Molecular biology labs keep telling us the same thing. They spin 1.5 mL snap-cap tubes in a floor centrifuge, some protocols at 45° to the spin axis and others at 25°, and they don't want to buy two rotors. I'd like a fixed-angle rotor for 24 tubes that does both, changed over at the bench without tools. We need at least 38,000 x g at the bottom of the tube at 45°, and 32,000 at 25°. Tubes must come out with finger and thumb afterwards. They're the standard ones: 10.8 mm under a 13 mm rim, 39 mm long. Plan on 100 rotors a year.

The centrifuge is fixed. Its bowl takes 280 mm diameter and 140 mm height. It tops out at 20,000 rpm and drives or brakes with up to 3 N m. The spindle, with heights from the rotor's underside: 32 mm round up to 36 mm, a cone of 15° a side down to 20 mm, then a 16 mm neck ending at 65 mm. On that end face stand teeth 10 mm tall, with gaps across a diameter for a 4 mm driver, around a right-hand M8 x 1.25 hole. One person lifts the rotor in and out, so keep it under 6 kg ready to run. It's fastened by hand with nothing loose to drop, and a strong hand can put 6 N m on it. If it isn't down between the teeth, it mustn't be possible to tighten it.

Runs are at 4 °C. Between runs it gets 70% ethanol and the autoclave at 121 °C. The body has to stay under half its yield stress at full speed. Our maker is a small machining and moulding shop: three-axis mills with a tilting indexer, no five-axis, and balancing and spin testing go outside.

The designer's answer:

**What the brief sets**

At these speeds the rotor's own mass is the main load. A filled place (tube, sample and whatever holds them, about 7 g) at 18,000 rpm and 104.5 mm pulls 0.007 × 1,885² × 0.1045 = 2.6 kN. For margin I rate the body for 3.5 kN a place. The other loads are 3 N m of drive torque either way, 6 N m from a strong hand, and lifting.

**1. Two angles from one set of places**

Separate bores for 45° and 25° would put two 11 mm holes in each 25 mm of pitch, with webs of about 1.5 mm. A second set of inserts gives the labs more parts to store. I use one reversible adapter per place. The cavity leans 35° and the tube's chamber leans 10° inside the adapter. One way round they add to 45°; turned by 180° they subtract to 25°.

A round adapter would need a key or pin to hold its angle. An oval one fits only two ways and cannot turn in the run. No catch is needed: the field presses it on the cavity's outer wall (cos 35° = 0.82 of the force) and floor (sin 35° = 0.57).

**2. Radius and speed**

For a given field, body stress rises with the outer radius, so I keep the rotor as small as 24 mouths allow. Each mouth is about 18 mm wide. At 95 mm radius the pitch is 25 mm, which leaves over 5 mm of web after the chamfers. The sample's far end then lies at 116 mm for 45° and 112 mm for 25°. The ratings are:

- 45°: 18,000 rpm, about 42,000 x g
- 25°: 17,000 rpm, about 36,000 x g

**3. A body that survives its own weight**

The body is 254 mm across. As a flat disc with a small bore, its bore stress is 0.83 × 2,810 × 1,885² × 0.127² = 134 MPa. 7075-T6 over 90 mm thick yields at about 360 MPa. Steel would see about 375 MPa and weigh nearly three times as much.

The shape sheds metal and eases the load's path:

- A dish opens the middle for fingers, with its floor 33.5 mm up.
- The floor rises to the wall in a 25 mm arc, which spreads the rim's pull over the webs.
- The outside slopes inward above 18.5 mm, roughly along the leaning cavities. The thinnest wall round the cavities is 5.2 mm, just under the rim.
- A 12 mm fillet joins the floor to the tapered hub.

**4. Cavities a three-axis mill can reach**

Neighbouring cavity axes lie 8.6° apart. With walls that open 9° a side, one tilt of the indexer reaches three cavities, so eight tilts cut all 24. Parallel walls would need 24 set-ups. The floor has a 5 mm radius, the form a ball mill leaves.

**5. A solid, light adapter**

The adapter is polypropylene, which stands the autoclave and ethanol. It weighs about 4.2 g. Acetal would weigh 6.5 g and add nearly 0.9 kN a place. The wall's share, 2.1 kN over about 280 mm² of bearing, is 8 MPa against a yield of about 32.

The tube rests on a matching cone and round tip. Its rim stays more than 2 mm clear of the adapter, so the rim carries no load.

**6. Driving through the teeth**

Friction on the cone is not enough. With 1 N m on the knob the clamp is about 0.7 kN, and a greased cone passes 0.1 × 700 × 13 mm / (sin 15° + 0.1 cos 15°) = 2.6 N m, below the 3 N m drive.

Two 4 mm hardened pins therefore sit between the teeth. Each carries 3 N m / (2 × 6.4 mm) = 234 N. They are pressed into a separate 7075 carrier in the top of the hub. Pins fitted straight through the hub would leave cross holes in it and need their own retention; here the hub's bore stops them flying out. Four M3 screws on a 16 mm radius pass the torque on to the hub: 3 N m / (4 × 16 mm) = 47 N each in the drive, and at most 94 N each when a strong hand turns the knob against a held rotor. A 30° funnel leads the teeth in.

**7. A knob that stays on and refuses a bad seat**

A loose nut could be dropped, so the stem is captive. Its M8 thread passes once through a 5 mm retaining thread in the carrier, and a 6 mm waist then floats there with 8.5 mm of free lift. Seating the rotor pushes the stem up by 7.5 mm; six turns draw it down again.

If the pins sit on top of the teeth, the rotor stands 9 mm high. The stem's tip then ends 1.5 mm above the spindle's face and the thread cannot start.

At 6 N m the clamp is 6 N m / 1.4 mm = 4.3 kN, taken as 4.5 kN. The 1.4 mm is 0.2 for the thread's lead, 0.4 for its greased friction and 0.8 for the washer. That puts 159 MPa of tension and about 64 MPa of shear in the waist of hardened 420 stainless, which yields above 1,000. A PTFE washer keeps the knob from galling on the carrier.

Cooling to 4 °C shrinks the clamped stack by about 0.02 mm more than the steel. That is about all the stem's stretch at 6 N m, and more than its stretch at a gentler 1 to 3 N m, so an EPDM O-ring under the knob, squeezed 0.6 mm, keeps the thread loaded. At full speed the bore also grows by about 134 / 71,000 × 13 mm = 0.025 mm in radius, which lets the cone settle by up to 0.09 mm, and the O-ring must follow that too.

**How each piece is made at 100 a year**

- **Body:** roughed from sawn billet, the whole top finish-turned in one chucking, then the underside; cavities milled on the indexer; anodised.
- **Adapter:** 2,400 a year justify an injection mould. It parts along the oval's long axis, with one slide for the top face and chamber. The thick section cools slowly.
- **Carrier:** turned from both ends, pin holes reamed in line to 3.99 mm, anodised.
- **Knob and its plug:** turned 6061, anodised. The grip flutes are drilled before the grip is turned to size. The plug's face is laser-marked "No bleach, no alkaline cleaners", which bleaches the dye and leaves the anodising whole.
- **Stem:** turned, knurled and threaded, hardened, shank ground.
- **Washer:** turned from PTFE rod.
- **Bought:** two 4 m6 x 8 dowels, four M3 x 10 screws, the 11.5 x 3 O-ring.

**Order of assembly**

1. Press both pins into the carrier from outside. The hub hides their holes later.
2. Lower the carrier into the hub and fit its four screws with thread locker.
3. Lay the washer on the carrier.
4. Press the stem into the knob down to its head, press in the plug, and slip on the O-ring.
5. Screw the stem through the retaining thread until it drops free.
6. Slide in the adapters, all facing the same way.
7. Send the rotor out for balancing, by skimming the underside, and for a proof spin.

**Check against the brief**

| Target | Verdict |
|---|---|
| 24 tubes, 45° and 25°, no tools | met for the angles: 35° ± 10°. Drawing the adapters by hand is still to be tested after full-speed runs, which press them into their cavities |
| 38,000 and 32,000 x g | met: about 42,000 and 36,000. That the tubes stand this isn't shown: many are rated to no more than about 30,000, so before release we must name tubes rated for these fields or prove them in the adapters |
| 20,000 rpm limit | not shown yet for a wrong setting: the ratings are 18,000 at 45° and 17,000 at 25°, but nothing on the rotor holds the centrifuge to these, so the user must set them. A wrong setting must not burst it, so before release the body has to be worked out and proof-spun for 20,000 rpm: the disc sum gives 134 × (20/18)² = 165 MPa there, under the 180 allowed, but the cavity mouths may need thicker webs |
| Bowl 280 x 140 mm | met without the lid asked for below: 254 x 126.5 mm, which leaves 13.5 mm of height for it |
| Under 6 kg | met without that lid: about 4.8 kg, or 5.0 kg with adapters and filled tubes, which leaves 1.0 kg for it |
| Body under half of yield | to be tested: 134 MPa of 360 at the bore by the disc sum; cavity mouths estimated at a similar level |
| 3 N m drive, 6 N m hand | met for the stem by the sum above, for the pins at 234 N × 2.1 mm / 6.3 mm³ = 78 MPa of bending against over 1,000, and for the screws at 94 N / 5 mm² = 19 MPa of shear against over 100; the pressed knurl's grip in the knob is to be tested |
| Captive; no tightening on top of the teeth | met, with teeth 10 mm tall; the knob cannot fall out, but turning it anticlockwise while pulling it up would unscrew it from the carrier |
| Spindle fit | met at the brief's sizes: at the spindle's nominal 32 mm the hole's straight part could jam before the cone seats, so it is bored 32.4 mm, which leaves (32.4 − 32) / 2 = 0.2 mm a side. The cone keeps the spindle's own size and 15°; its contact is to be tested on a real spindle before release |
| Tubes out by finger and thumb | to be tested: the field wedges the cone |
| 4 °C runs | to be tested at full speed: the O-ring's hold on the knob and the cone's settling are estimates |
| Ethanol and 121 °C | to be tested over repeated cycles; the materials are chosen for both |

Three weak spots remain, and all stay open. The adapters will yield slightly at contact edges and bed in, so they are wear parts, and spin tests must set their replacement life before release. The dish has no lid, so only the tube caps hold the sample. A leaking cap sprays it into the bowl for the user to breathe, so before release a sealed lid must be added and fitted into the 6 kg and 140 mm; its seals, its hold-down and its own stress at full speed have to be worked out. Bleach and alkaline cleaners attack the aluminium, and a pit can grow until the body bursts: the knob is to bear a ban on both cleaners, but the body still needs crack inspections and a retirement age set from cycling tests on pitted bodies before release. The model has no lid and no cleaner marking yet, and its webs are still those described above.

design.py (build123d, millimetres) builds the pieces and their assembly, and ends with product, the parts list, where each made piece names the folder of its shop programs. Its other words: bodies: what moves as one, the first standing still; joins: how the copies of a body hold; joints: a tree, each at 0 in the pose drawn; after: joints that move first; holds_by: the pair that keeps a setting, or hand, or load; lifts_off: kept on by its weight, or free to be pulled out; stops: copies that meet at the end of a range; order: each copy with the way it comes from, and how far; show: about six seconds of the product at work; stands: false if it is held, hung or bolted down; mounted: what a wall, door or bench holds; comes_out: pulls right out; spins: how it spins; prop: only held or worked on; hosted: borne by the machine named in part_of; part_of: the larger machine; yearly: how many are made in a year; spec: the ratings, loads, sizes and flows of such a product; turn: leaves its place by turning.

FILE: design.py
from math import radians, sqrt, tan

from build123d import *


EDGE, PLAY, PRESS = 0.5, 0.05, 0.04

# Rotor body
BODY_R, SKIRT_Z, BELLY_R = 127, 18.5, 15
RIM_R, RIM_Z, RIM_H, LIP_W, LIP_H = 113.5, 49, 9, 2.5, 3
DISH_R, FLOOR_R, FLOOR_Z = 104.5, 86, 33.5
DISH_SWEEP, DISH_FILLET = 25, 3  # the floor rises to the wall in one wide arc, which spreads the rim's pull over the webs between the cavities
HUB_R, HUB_Z, HUB_TAPER, HUB_FILLET = 21, 90, 7, 12
# Drive hole for the centrifuge's spindle hub: mouth, centring cone and throat
DRIVE_D, DRIVE_LEAD, CONE_Z, CONE_ANGLE, THROAT_D = 32, 2, 36, 15, 20
DRIVE_PLAY = 0.2  # a side, round the spindle's straight part, so that only the cone seats
SEAT_D, SEAT_DEPTH = 26, 29  # takes the pin carrier

# Cavities. The chamber's axis crosses the cavity's at the pivot, so a reversed adapter gives 25 deg in place of 45
PLACES, CAVITY_ANGLE, CHAMBER_TILT = 24, 35, 10
PIVOT_R, PIVOT_Z = 104.5, 26
# The round floor: its radius, and how far its two centres lie apart and below the pivot
BOTTOM_R, BOTTOM_SPAN, BOTTOM_DEPTH, CAVITY_TOP = 5, 4, 13, 21
# The oval widens toward its mouth, so that a ball mill reaches three places from each of eight tilts
CAVITY_DRAFT, TILTS = 9, 8

# Adapter, solid; its chamber is the standard hole for a 1.5 mL tube, with the tube's cone and tip
OVAL_L, OVAL_W, OVAL_END_R, ADAPTER_TOP = 21, 16.5, 7, 18
LEAN_H = 10  # the head leans with the chamber: its thick end grows no thicker, and its thin end follows the cavity's wall to the top
END_PLAY, FLANK_PLAY = 0.2, 0.1  # a side; the ends keep the cavity's radii, so that the outer one bears from foot to head in the run
CHAMBER_D, TIP_DEPTH, DRAFT = 11, 16, 0.5
GATE_FLAT = 0.3  # keeps the gate's scar off the cavity's floor

# Standard 1.5 mL snap-cap tube, shut, with its cap as one solid
TUBE_D, TUBE_L, TUBE_CONE, TUBE_TIP_R, TUBE_WALL = 10.8, 39, 18, 2.5, 0.8
TUBE_RIM_D, TUBE_RIM_H, CAP_H, CAP_DIMPLE_D, CAP_PLUG = 13, 1.2, 1, 7, 3
TAB_REACH, TAB_R, HINGE_REACH, HINGE_W, HINGE_T = 10, 4, 10.5, 5, 0.5

# Pin carrier, the blue band on the hub
CARRIER_H = 7.5
SPIGOT_L, TEETH_D, TEETH_LEAD = 28.5, 17, 30  # room for the spindle's teeth, funnelled from the throat at this angle
DRIVE_PIN_D, DRIVE_PIN_L, DRIVE_PIN_DROP, DRIVE_PIN_GAP = 4, 8, 22, 9.6  # the hub's bore shuts the pins in
PIN_HOLE_D = 3.99  # a light press on the m6 dowel
# The spindle's end face lies this far under the pins, and its teeth stand this high on it
SPINDLE_GAP, TOOTH_H = 1, 10
PILOT_D, PILOT_DEPTH, PILOT_GAP = 12, 16.5, 1  # guides the stem, above the thread that keeps it captive
SCREWS, SCREW_CIRCLE_R, SCREW_ANGLE = 4, 16, 45
SCREW_D, SCREW_PITCH, SCREW_L, SCREW_HEAD_D, SCREW_KEY = 3, 0.5, 10, 5.5, 2.5  # ISO 4762 M3
CLEAR_D, SINK_D, SINK_DEPTH, TAP_DEPTH, TAP_HOLE_DEPTH = 3.4, 6, 3.5, 8, 10

# Washer, knob and stem
WASHER_D, WASHER_BORE, WASHER_H = 42, 12.3, 2.5
NECK_D, NECK_H, KNOB_D, KNOB_H, KNOB_EDGE, CROWN_D, CROWN_H = 43, 14, 56, 11.5, 1, 35, 1
FLUTES, FLUTE_D, FLUTE_DEPTH, FLUTE_L = 56, 2.5, 0.8, 10
PLUG_H, PLUG_PRESS, SEAM = 3, 0.09, 0.3  # the crown is a pressed-in plug over the stem's head
HEAD_D, HEAD_H, HEAD_Z, HEAD_PLAY, KNURL_L = 16, 3, 20, 0.5, 12  # the head takes the clamp force, the knurl under it the torque
# An O-ring under the knob, squeezed 20%, keeps the thread loaded when a cold run shrinks hub and washer
RING_BORE, RING_CORD, RECESS_D, RECESS_DEPTH = 11.5, 3, 19.5, 2.4
THREAD_D, PITCH, WAIST_D = 8, 1.25, 6  # M8 into the spindle hub
CENTRE_DEPTH, CENTRE_ANGLE = 1.5, 60  # centre hole in the stem's tip
# Turns to tie it down, and free lift of the captive knob. With the pins on top of the teeth the thread is 1.5 short of the spindle
TURNS, LIFT = 6, 8.5

CARRIER_TOP = HUB_Z + CARRIER_H
KNOB_Z = CARRIER_TOP + WASHER_H
KNOB_TOP = NECK_H + KNOB_H + CROWN_H
SPINDLE_Z = HUB_Z - DRIVE_PIN_DROP - DRIVE_PIN_D / 2 - SPINDLE_GAP
KEEPER_Z = SPINDLE_Z + TOOTH_H + SPINDLE_GAP - HUB_Z
SHANK_END = PILOT_GAP - WASHER_H - PILOT_DEPTH
THREAD_TOP = HUB_Z + KEEPER_Z - LIFT - KNOB_Z
STEM_END = SPINDLE_Z - TURNS * PITCH - KNOB_Z
FLUTE_CIRCLE_R = (KNOB_D + FLUTE_D) / 2 - FLUTE_DEPTH
SCREW_PLACES = [p.position for p in PolarLocations(SCREW_CIRCLE_R, SCREWS, SCREW_ANGLE)]
ANGLES = [360 / PLACES * (k + 0.5) for k in range(PLACES)]
CAVITIES = [Rot(0, 0, a) * Pos(PIVOT_R, 0, PIVOT_Z) * Rot(0, -CAVITY_ANGLE, 0) for a in ANGLES]
CHAMBER = Rot(0, -CHAMBER_TILT, 0) * Pos(0, 0, -TIP_DEPTH)


def slope(angle):
    return tan(radians(angle))


def corners(sketch, *points):
    return [sketch.vertices().sort_by_distance(p)[0] for p in points]


def cavity_section():
    """Half of the cavity's section across the oval."""
    with BuildSketch() as section:
        with BuildLine():
            floor = CenterArc((0, -BOTTOM_DEPTH), BOTTOM_R, -90, 90 - CAVITY_DRAFT)
            x, z, _ = floor @ 1
            Polyline((x, z), (x + (CAVITY_TOP - z) * slope(CAVITY_DRAFT), CAVITY_TOP), (0, CAVITY_TOP), floor @ 0)
        make_face()
    return section.sketch


def cavity_form(span):
    """Two round ends, and the flanks between them."""
    section = Plane.YZ * cavity_section().face()
    with BuildPart() as form:
        for side in (1, -1):
            end = Pos(-side * span / 2, 0) * Rot(0, 0, 90 - side * 90) * section
            extrude(end, span, dir=(side, 0, 0))
            revolve(end, Axis((-side * span / 2, 0, 0), (0, 0, 1)), 180)
    return form.part


def tube_form(d, grow=0, top=TUBE_L, draft=0):
    """Barrel, cone and round tip of a tube, grown outward by grow, or shrunk inward where it is negative."""
    r = d / 2 + grow
    with BuildPart() as form:
        with BuildSketch(Plane.XZ):
            with BuildLine():
                tip = CenterArc((0, TUBE_TIP_R), TUBE_TIP_R + grow, -90, 80)
                Polyline(tip @ 1, (r, TUBE_CONE), (r + (top - TUBE_CONE) * slope(draft), top), (0, top), tip @ 0)
            make_face()
        revolve()
    return form.part


def body_profile():
    hub_foot = (HUB_R + (HUB_Z - FLOOR_Z) * slope(HUB_TAPER), FLOOR_Z)
    throat_z = CONE_Z + (DRIVE_D - THROAT_D) / 2 / slope(CONE_ANGLE)
    drive_r, mouth_z = DRIVE_D / 2 + DRIVE_PLAY, CONE_Z - DRIVE_PLAY / slope(CONE_ANGLE)  # the cone runs on down to the wider bore
    wall_foot = (DISH_R, FLOOR_Z + DISH_SWEEP - sqrt(DISH_SWEEP**2 - (DISH_R - FLOOR_R)**2))
    seat_z = HUB_Z - SEAT_DEPTH
    with BuildSketch() as profile:
        with BuildLine():
            belly = CenterArc((BODY_R - BELLY_R, BELLY_R), BELLY_R, -90, 90)
            Polyline(belly @ 1, (BODY_R, SKIRT_Z), (RIM_R, RIM_Z - RIM_H), (RIM_R, RIM_Z), (DISH_R + LIP_W, RIM_Z),
                     (DISH_R, RIM_Z - LIP_H), wall_foot)
            RadiusArc(wall_foot, (FLOOR_R, FLOOR_Z), DISH_SWEEP)
            Polyline((FLOOR_R, FLOOR_Z), hub_foot, (HUB_R, HUB_Z), (SEAT_D / 2, HUB_Z), (SEAT_D / 2, seat_z),
                     (THROAT_D / 2, seat_z), (THROAT_D / 2, throat_z), (drive_r, mouth_z), (drive_r, 0), belly @ 0)
        make_face()
        fillet(corners(profile, hub_foot), HUB_FILLET)
        fillet(corners(profile, wall_foot), DISH_FILLET)
        fillet(corners(profile, (RIM_R, RIM_Z - RIM_H)), 2 * EDGE)
        chamfer(corners(profile, (RIM_R, RIM_Z), (SEAT_D / 2, HUB_Z)), EDGE)
        chamfer(corners(profile, (drive_r, 0)), DRIVE_LEAD)
    return profile.sketch


def make_rotor_body():
    profile, cavity = body_profile(), cavity_form(BOTTOM_SPAN)
    with BuildPart() as body:
        with BuildSketch(Plane.XZ):
            add(profile)
        revolve()
        with Locations(*CAVITIES):
            add(cavity, mode=Mode.SUBTRACT)
        chamfer(body.edges(Select.NEW), EDGE)
        with Locations((0, 0, HUB_Z)), Locations(*SCREW_PLACES):
            Hole((SCREW_D - SCREW_PITCH) / 2, TAP_HOLE_DEPTH)
            Hole(SCREW_D / 2, TAP_DEPTH)
    return body.part


def adapter_oval():
    """The outline of its head: four arcs."""
    end_x, b = OVAL_L / 2 - OVAL_END_R, OVAL_W / 2
    flank_r = (end_x**2 + b**2 - OVAL_END_R**2) / (2 * (b - OVAL_END_R))
    x, y, _ = Vector(end_x, 0) + Vector(end_x, flank_r - b).normalized() * OVAL_END_R
    with BuildSketch() as oval:
        with BuildLine():
            for side in (1, -1):
                ThreePointArc((side * x, y), (side * OVAL_L / 2, 0), (side * x, -y))
                ThreePointArc((x, side * y), (0, side * b), (-x, side * y))
        make_face()
    return oval.sketch


def make_adapter():
    lean, top_w = LEAN_H * slope(CHAMBER_TILT), 2 * (cavity_section().bounding_box().max.X - FLANK_PLAY)
    oval, form, chamber = adapter_oval(), cavity_form(BOTTOM_SPAN - 2 * END_PLAY), tube_form(CHAMBER_D, draft=DRAFT)
    with BuildPart() as plug:
        with BuildSketch(Plane.XY.offset(ADAPTER_TOP - LEAN_H)) as neck:
            add(oval)
        with BuildSketch(Plane.XY.offset(ADAPTER_TOP)), Locations((-lean, 0)):
            add(oval)
        loft(ruled=True)
        extrude(neck.sketch, -ADAPTER_TOP - BOTTOM_DEPTH)
        add(form, mode=Mode.INTERSECT)
        with BuildSketch(Plane.YZ), Locations((0, CAVITY_TOP)):  # flats on the flanks
            Trapezoid(top_w, 2 * CAVITY_TOP, 90 - CAVITY_DRAFT, rotation=180, align=(Align.CENTER, Align.MIN))
        extrude(amount=OVAL_L, both=True, mode=Mode.INTERSECT)
        fillet(plug.edges().group_by(Axis.Z)[-1], EDGE)
    with BuildPart() as adapter:
        with Locations(CHAMBER.inverse()):
            add(plug.part)
        split(bisect_by=Plane.XY.offset(adapter.part.bounding_box().min.Z + GATE_FLAT))
        add(chamber, mode=Mode.SUBTRACT)
        chamfer(adapter.faces().filter_by(GeomType.PLANE).sort_by(Axis.Z)[-1].inner_wires()[0].edges(), EDGE)
    return adapter.part


def make_tube():
    outside, inside = tube_form(TUBE_D), tube_form(TUBE_D, -TUBE_WALL, TUBE_L - CAP_PLUG)
    mouth, hinge_h = Plane.XY.offset(TUBE_L), CAP_H + TUBE_RIM_H
    with BuildPart() as tube:
        add(outside)
        with BuildSketch(mouth):
            Circle(TUBE_RIM_D / 2)
        extrude(amount=-TUBE_RIM_H)
        with BuildSketch(mouth):  # cap with its thumb tab
            Circle(TUBE_RIM_D / 2)
            with Locations((TAB_R - TAB_REACH, 0)):
                Circle(TAB_R)
            make_hull()
        extrude(amount=CAP_H)
        with BuildSketch(Plane.XZ), Locations((HINGE_REACH / 2, TUBE_L + CAP_H - hinge_h / 2)):  # folded hinge strap
            SlotOverall(HINGE_REACH, hinge_h)
            with Locations((HINGE_REACH / 4, 0)):
                SlotOverall(HINGE_REACH / 2 - 2 * HINGE_T, hinge_h - 2 * HINGE_T, mode=Mode.SUBTRACT)
        extrude(amount=HINGE_W / 2, both=True)
        add(inside, mode=Mode.SUBTRACT)
        with Locations((0, 0, TUBE_L + CAP_H)):
            Hole(CAP_DIMPLE_D / 2, CAP_PLUG)
    return tube.part


def carrier_profile():
    spigot_r, top_r, pilot_z = (SEAT_D - PLAY) / 2, HUB_R - CARRIER_H * slope(HUB_TAPER), CARRIER_H - PILOT_DEPTH
    funnel_z = (THROAT_D - TEETH_D) / 2 / slope(TEETH_LEAD) - SPIGOT_L
    with BuildSketch() as profile:
        Polygon((THROAT_D / 2, -SPIGOT_L), (spigot_r, -SPIGOT_L), (spigot_r, 0), (HUB_R, 0), (top_r, CARRIER_H), (PILOT_D / 2, CARRIER_H),
                (PILOT_D / 2, pilot_z), (THREAD_D / 2, pilot_z), (THREAD_D / 2, KEEPER_Z), (TEETH_D / 2, KEEPER_Z),
                (TEETH_D / 2, funnel_z), align=None)
        chamfer(corners(profile, (spigot_r, -SPIGOT_L), (PILOT_D / 2, CARRIER_H)), EDGE)
    return profile.sketch


def make_pin_carrier():
    profile = carrier_profile()
    with BuildPart() as carrier:
        with BuildSketch(Plane.XZ):
            add(profile)
        revolve()
        with Locations((0, 0, CARRIER_H)), Locations(*SCREW_PLACES):
            CounterBoreHole(CLEAR_D / 2, SINK_D / 2, SINK_DEPTH, CARRIER_H)
        with Locations(Plane.YZ * Pos(0, -DRIVE_PIN_DROP)):
            Hole(PIN_HOLE_D / 2)
    return carrier.part


def make_thrust_washer():
    with BuildPart() as washer:
        with BuildSketch():
            Circle(WASHER_D / 2)
            Circle(WASHER_BORE / 2, mode=Mode.SUBTRACT)
        extrude(amount=WASHER_H)
    return washer.part


def knob_profile():
    grip_top, plug_z, pocket_r = NECK_H + KNOB_H, KNOB_TOP - PLUG_H, HEAD_D / 2 + HEAD_PLAY
    with BuildSketch() as profile:
        Polygon((RECESS_D / 2, 0), (NECK_D / 2, 0), (NECK_D / 2, NECK_H), (KNOB_D / 2, NECK_H), (KNOB_D / 2, grip_top),
                (CROWN_D / 2, KNOB_TOP), (CROWN_D / 2, plug_z), (pocket_r, plug_z), (pocket_r, HEAD_Z), (PILOT_D / 2, HEAD_Z),
                (PILOT_D / 2, RECESS_DEPTH), (RECESS_D / 2, RECESS_DEPTH), align=None)
        fillet(corners(profile, (KNOB_D / 2, grip_top), (NECK_D / 2, NECK_H)), KNOB_EDGE)
        chamfer(corners(profile, (PILOT_D / 2, HEAD_Z), (PILOT_D / 2, RECESS_DEPTH), (RECESS_D / 2, 0), (NECK_D / 2, 0)), EDGE)
    return profile.sketch


def make_knob():
    profile = knob_profile()
    with BuildPart() as knob:
        with BuildSketch(Plane.XZ):
            add(profile)
        revolve()
        with BuildSketch(Plane.XY.offset(NECK_H)), PolarLocations(FLUTE_CIRCLE_R, FLUTES):
            Circle(FLUTE_D / 2)
        extrude(amount=FLUTE_L, mode=Mode.SUBTRACT)
    return knob.part


def make_knob_plug():
    with BuildPart() as plug:
        Cylinder((CROWN_D + PLUG_PRESS) / 2, PLUG_H, align=(Align.CENTER, Align.CENTER, Align.MIN))
        chamfer(plug.edges().filter_by(GeomType.CIRCLE), SEAM)
    return plug.part


def stem_profile():
    shank_r, knurl_r, lead = (PILOT_D - PLAY) / 2, (PILOT_D + PRESS) / 2, (THREAD_D - WAIST_D) / 2
    knurl_z, top = HEAD_Z - KNURL_L, HEAD_Z + HEAD_H
    with BuildSketch() as profile:
        Polygon((0, STEM_END + CENTRE_DEPTH), (CENTRE_DEPTH * slope(CENTRE_ANGLE / 2), STEM_END),
                (WAIST_D / 2, STEM_END), (THREAD_D / 2, STEM_END + lead), (THREAD_D / 2, THREAD_TOP - 2 * lead),
                (WAIST_D / 2, THREAD_TOP), (WAIST_D / 2, SHANK_END), (shank_r, SHANK_END), (shank_r, knurl_z - EDGE), (knurl_r, knurl_z),
                (knurl_r, HEAD_Z), (HEAD_D / 2, HEAD_Z), (HEAD_D / 2, top), (0, top), align=None)
        fillet(corners(profile, (WAIST_D / 2, SHANK_END)), 2 * EDGE)
        fillet(corners(profile, (knurl_r, HEAD_Z)), EDGE)
        chamfer(corners(profile, (shank_r, SHANK_END)), EDGE)
    return profile.sketch


def make_stem():
    profile = stem_profile()
    with BuildPart() as stem:
        with BuildSketch(Plane.XZ):
            add(profile)
        revolve()
    return stem.part


def make_drive_pin():
    with BuildPart() as dowel:
        Cylinder(DRIVE_PIN_D / 2, DRIVE_PIN_L, align=(Align.CENTER, Align.CENTER, Align.MIN))
        chamfer(dowel.edges().filter_by(GeomType.CIRCLE), DRIVE_PIN_D / 10)
    return dowel.part


def make_o_ring():
    with BuildPart() as ring:
        Torus((RING_BORE + RING_CORD) / 2, RING_CORD / 2)
    return ring.part


def make_carrier_screw():
    with BuildPart() as screw:
        Cylinder(SCREW_D / 2, SCREW_L, align=(Align.CENTER, Align.CENTER, Align.MAX))
        Cylinder(SCREW_HEAD_D / 2, SCREW_D, align=(Align.CENTER, Align.CENTER, Align.MIN))
        with BuildSketch(Plane.XY.offset(SCREW_D)):
            RegularPolygon(SCREW_KEY / 2, 6, major_radius=False)
        extrude(amount=-SCREW_D / 2, mode=Mode.SUBTRACT)
    return screw.part


if __name__ == "__main__":
    adapter, tube, screw, drive_pin = make_adapter(), make_tube(), make_carrier_screw(), make_drive_pin()
    assembly = Compound(children=[
        Location() * make_rotor_body(),  # Rotor body-1
        Pos(0, 0, HUB_Z) * make_pin_carrier(),  # Pin carrier-1
        *[Pos(0, 0, HUB_Z - DRIVE_PIN_DROP) * p * Rot(0, 90, 0) * drive_pin for p in PolarLocations(DRIVE_PIN_GAP / 2, 2)],  # Drive pin
        *[Pos(p.X, p.Y, CARRIER_TOP - SINK_DEPTH) * screw for p in SCREW_PLACES],  # Carrier screw
        Pos(0, 0, CARRIER_TOP) * make_thrust_washer(),  # Thrust washer-1
        Pos(0, 0, KNOB_Z) * make_knob(),  # Knob-1
        Pos(0, 0, KNOB_Z) * make_stem(),  # Stem-1
        Pos(0, 0, KNOB_Z + KNOB_TOP - PLUG_H) * make_knob_plug(),  # Knob plug-1
        Pos(0, 0, KNOB_Z + RECESS_DEPTH / 2) * make_o_ring(),  # O-ring-1
        *[place * CHAMBER * adapter for place in CAVITIES],  # Adapter
        *[place * CHAMBER * tube for place in CAVITIES],  # Tube
    ])


def along(place):
    return list(Plane(place).z_dir)


def act(name, joint, grip, at, by, curve):
    return {"act": name, **joint, "from": curve[0][0], "to": curve[-1][0], "grip": grip, "at": list(at.position), "by": by, "curve": curve, "source": "worked"}


RPM, DRAW, REACH, UNDONE = 18000, 40, 70, 360 * TURNS
NUMBERED = list(enumerate(CAVITIES, 1))
PAIR = (3, 3 + PLACES // 2)
OUTWARD = Plane(Rot(0, 0, ANGLES[0])).x_dir
HELD = {"hold": "Rotor body-1"}
ADAPTER_GRIP = ("Adapter-3", CAVITIES[2] * Pos(0, OVAL_W / 2, ADAPTER_TOP - 0.7), [["Adapter-3", "Rotor body-1"]])
TUBE_GRIP = ("Tube-3", CAVITIES[2] * CHAMBER * Pos(0, TUBE_RIM_D / 2, TUBE_L), [["Tube-3", "Adapter-3"]])
KNOB_GRIP = ("Knob-1", Pos(KNOB_D / 2, 0, KNOB_Z + NECK_H + KNOB_H / 2), [["O-ring-1", "Thrust washer-1"], ["Knob-1", "Thrust washer-1"], "greased thread in the spindle hub"])
ROTOR_GRIP = ("Rotor body-1", Pos(BODY_R, 0, BELLY_R), ["weight", "greased spindle cone"])

product = {
    "name": "Fixed-angle centrifuge rotor, 24 x 1.5 mL",
    "yearly": 100,
    "part_of": "high-speed centrifuge",
    "stands": False,
    "mounted": ["Rotor body-1"],
    "pieces": {
        "Rotor body": {"folder": "rotor_body", "material": "aluminium 7075-T6", "finish": "#1c1b1d anodised aluminium"},
        "Adapter": {"folder": "adapter", "material": "PP", "finish": "#6fc0e0 plastic"},
        "Pin carrier": {"folder": "pin_carrier", "material": "aluminium 7075-T6", "finish": "#1c4fa0 anodised aluminium",
                        "threads": [{"male": False, "d": THREAD_D, "pitch": PITCH, "from": [0, 0, KEEPER_Z], "to": [0, 0, CARRIER_H - PILOT_DEPTH]}]},
        "Thrust washer": {"folder": "thrust_washer", "material": "PTFE", "finish": "white plastic"},
        "Knob": {"folder": "knob", "material": "aluminium 6061-T6", "finish": "#242325 anodised aluminium"},
        "Knob plug": {"folder": "knob_plug", "material": "aluminium 6061-T6", "finish": "#242325 anodised aluminium"},
        "Stem": {"folder": "stem", "material": "stainless steel 420", "finish": "stainless steel",
                 "threads": [{"male": True, "d": THREAD_D, "pitch": PITCH, "from": [0, 0, STEM_END], "to": [0, 0, THREAD_TOP]}]},
        "Drive pin": {"bought": f"hardened dowel pin {DRIVE_PIN_D} m6 x {DRIVE_PIN_L}, stainless, ISO 8734", "material": "stainless steel 420", "finish": "stainless steel"},
        "O-ring": {"bought": f"ORING {RING_BORE}x{RING_CORD}", "material": "rubber EPDM"},
        "Carrier screw": {"bought": f"ISO4762 M{SCREW_D}x{SCREW_L}", "material": "stainless steel 304"},
        "Tube": {"bought": "microcentrifuge tube 1.5 mL with snap cap", "material": "PP medical", "finish": "#e6bf9c plastic", "grams": 1, "prop": True},
    },
    "bodies": {"rotor": ["Rotor body-1"], "knob": ["Knob-1", "Knob plug-1", "Stem-1", "O-ring-1"],
               **{f"{piece.lower()} {n}": [f"{piece}-{n}"] for piece in ("Adapter", "Tube") for n, _ in NUMBERED}},
    # The carrier screws are also set with thread locker
    "joins": [["Drive pin-1", "Pin carrier-1", "press"], ["Drive pin-2", "Pin carrier-1", "press"],
              ["Stem-1", "Knob-1", "press"], ["Knob plug-1", "Knob-1", "press"]],
    "joints": [
        # The thread is the spindle's; off the spindle the knob turns freely and lifts as far as the retaining thread
        {"name": "tie-down", "type": "screw", "on": "rotor", "moves": "knob", "at": [0, 0, KNOB_Z], "axis": [0, 0, 1], "pitch": PITCH,
         "range": [0, UNDONE], "hosted": True, "holds_by": ["O-ring-1", "Thrust washer-1"]},
        *[{"name": f"adapter {n}", "type": "turn-slide", "on": "rotor", "moves": f"adapter {n}", "at": list(place.position), "axis": along(place),
           "range": {"slide": [0, REACH], "turn": [0, 180]}, "after": {f"adapter {n}.slide": DRAW}, "comes_out": True, "lifts_off": True} for n, place in NUMBERED],
        *[{"name": f"tube {n}", "type": "turn-slide", "on": f"adapter {n}", "moves": f"tube {n}", "at": list(place.position), "axis": along(place * CHAMBER),
           "range": {"slide": [0, DRAW], "turn": [-180, 180]}, "comes_out": True, "lifts_off": True} for n, place in NUMBERED],
    ],
    "stops": [{"joint": "tie-down", "at": 0, "between": ["Knob-1", "Thrust washer-1"]}],
    "spins": {"axis": [0, 0, 1], "at": [0, 0, 0]},
    # The rotor is also balanced to G2.5, by skimming its flat underside inboard of the cavities, and proof-spun before it takes tubes
    "order": [
        {"put": ["Rotor body-1"]},
        {"group": "carrier", "steps": [{"put": ["Pin carrier-1"]}, {"put": ["Drive pin-1"], "from": [1, 0, 0], "travel": 20},
                                       {"put": ["Drive pin-2"], "from": [-1, 0, 0], "travel": 20}]},
        {"put": ["@carrier"], "from": [0, 0, 1], "travel": 35},
        {"put": [f"Carrier screw-{n + 1}" for n in range(SCREWS)], "from": [0, 0, 1], "travel": 20},
        {"put": ["Thrust washer-1"], "from": [0, 0, 1], "travel": 10},
        {"group": "knob", "steps": [{"put": ["Knob-1"]}, {"put": ["Stem-1"], "from": [0, 0, 1], "travel": 75},
                                    {"put": ["Knob plug-1"], "from": [0, 0, 1], "travel": 10},
                                    {"put": ["O-ring-1"], "from": [0, 0, -1], "travel": 55}]},
        {"put": ["@knob"], "from": [0, 0, 1], "travel": 55},  # screwed through the retaining thread on its way
        *[{"put": [f"Adapter-{n}"], "from": along(place), "travel": DRAW} for n, place in NUMBERED],
        *[{"put": [f"Tube-{n}"], "from": along(place * CHAMBER), "travel": DRAW} for n, place in NUMBERED],
    ],
    "show": [
        {"move": {**{f"adapter {n}.slide": DRAW for n in PAIR}, "tie-down": UNDONE / 2}, "seconds": 1},
        {"move": {f"adapter {n}.turn": 180 for n in PAIR}, "seconds": 0.8},
        {"move": {f"adapter {n}.slide": 0 for n in PAIR}, "seconds": 0.8},
        {"move": {"tie-down": 0}, "seconds": 1.2},
        {"move": {"spin": 1080}, "seconds": 2.5},
    ],
    "spec": {
        # Speed and field hold at 45 deg; at 25 deg they are 17000 rpm and 36300 g
        "size": [2 * BODY_R, 2 * BODY_R, KNOB_Z + KNOB_TOP], "grams": 4800, "rpm": RPM, "rcf": 42100,
        "mates": [["Adapter-1", "tube 1.5 hole"], ["Stem-1", f"M{THREAD_D}"]],
        "wetted": ["Tube-1"], "meets": ["water", "ethanol", "autoclave"], "range_c": [2, 121],
        "loads": [{"joint": "tie-down", "newton_metres": 6},  # a hand's full force; 1 to 3 is usual
                  {"on": "Drive pin-1", "newtons": 230, "way": [0, 1, 0], "at": [DRIVE_PIN_GAP / 2 + 2, 0, HUB_Z - DRIVE_PIN_DROP]},  # driving and braking
                  {"on": "Rotor body-1", "newtons": 3500, "way": list(OUTWARD), "at": list((CAVITIES[0] * Pos(OVAL_L / 2, 0, 0)).position)}],  # a full place at top speed
        "acts": [
            act("draw adapter", {"joint": "adapter 3.slide", **HELD}, *ADAPTER_GRIP, [[0, 0.1], [2, 0.06], [DRAW, 0.05]]),
            act("reverse adapter", {"joint": "adapter 3.turn", **HELD}, *ADAPTER_GRIP, [[0, 0.1], [90, 0.1], [180, 0.1]]),
            act("seat adapter", {"joint": "adapter 3.slide", **HELD}, *ADAPTER_GRIP, [[DRAW, -0.05], [1, -0.04], [0, 0.1]]),
            act("tube into hole", {"joint": "tube 3.slide", **HELD}, *TUBE_GRIP, [[DRAW, -0.01], [1, -0.01], [0, 0.02]]),
            act("lower onto spindle", {"mate": "centrifuge spindle hub"}, *ROTOR_GRIP, [[80, -47], [1, -47], [0, 0]]),
            act("rotor fix", {"joint": "tie-down", **HELD}, *KNOB_GRIP, [[UNDONE, 20], [180, 30], [10, 150], [0, 2500]]),
            act("tube from hole", {"joint": "tube 3.slide", **HELD}, *TUBE_GRIP, [[0, 0.02], [1, 0.01], [DRAW, 0.01]]),
            act("rotor release", {"joint": "tie-down", **HELD}, *KNOB_GRIP, [[0, 2000], [10, 110], [180, 30], [UNDONE, 20]]),
            act("lift", {"mate": "centrifuge spindle hub"}, *ROTOR_GRIP, [[0, 60], [1, 47], [80, 47]]),
        ],
    },
}
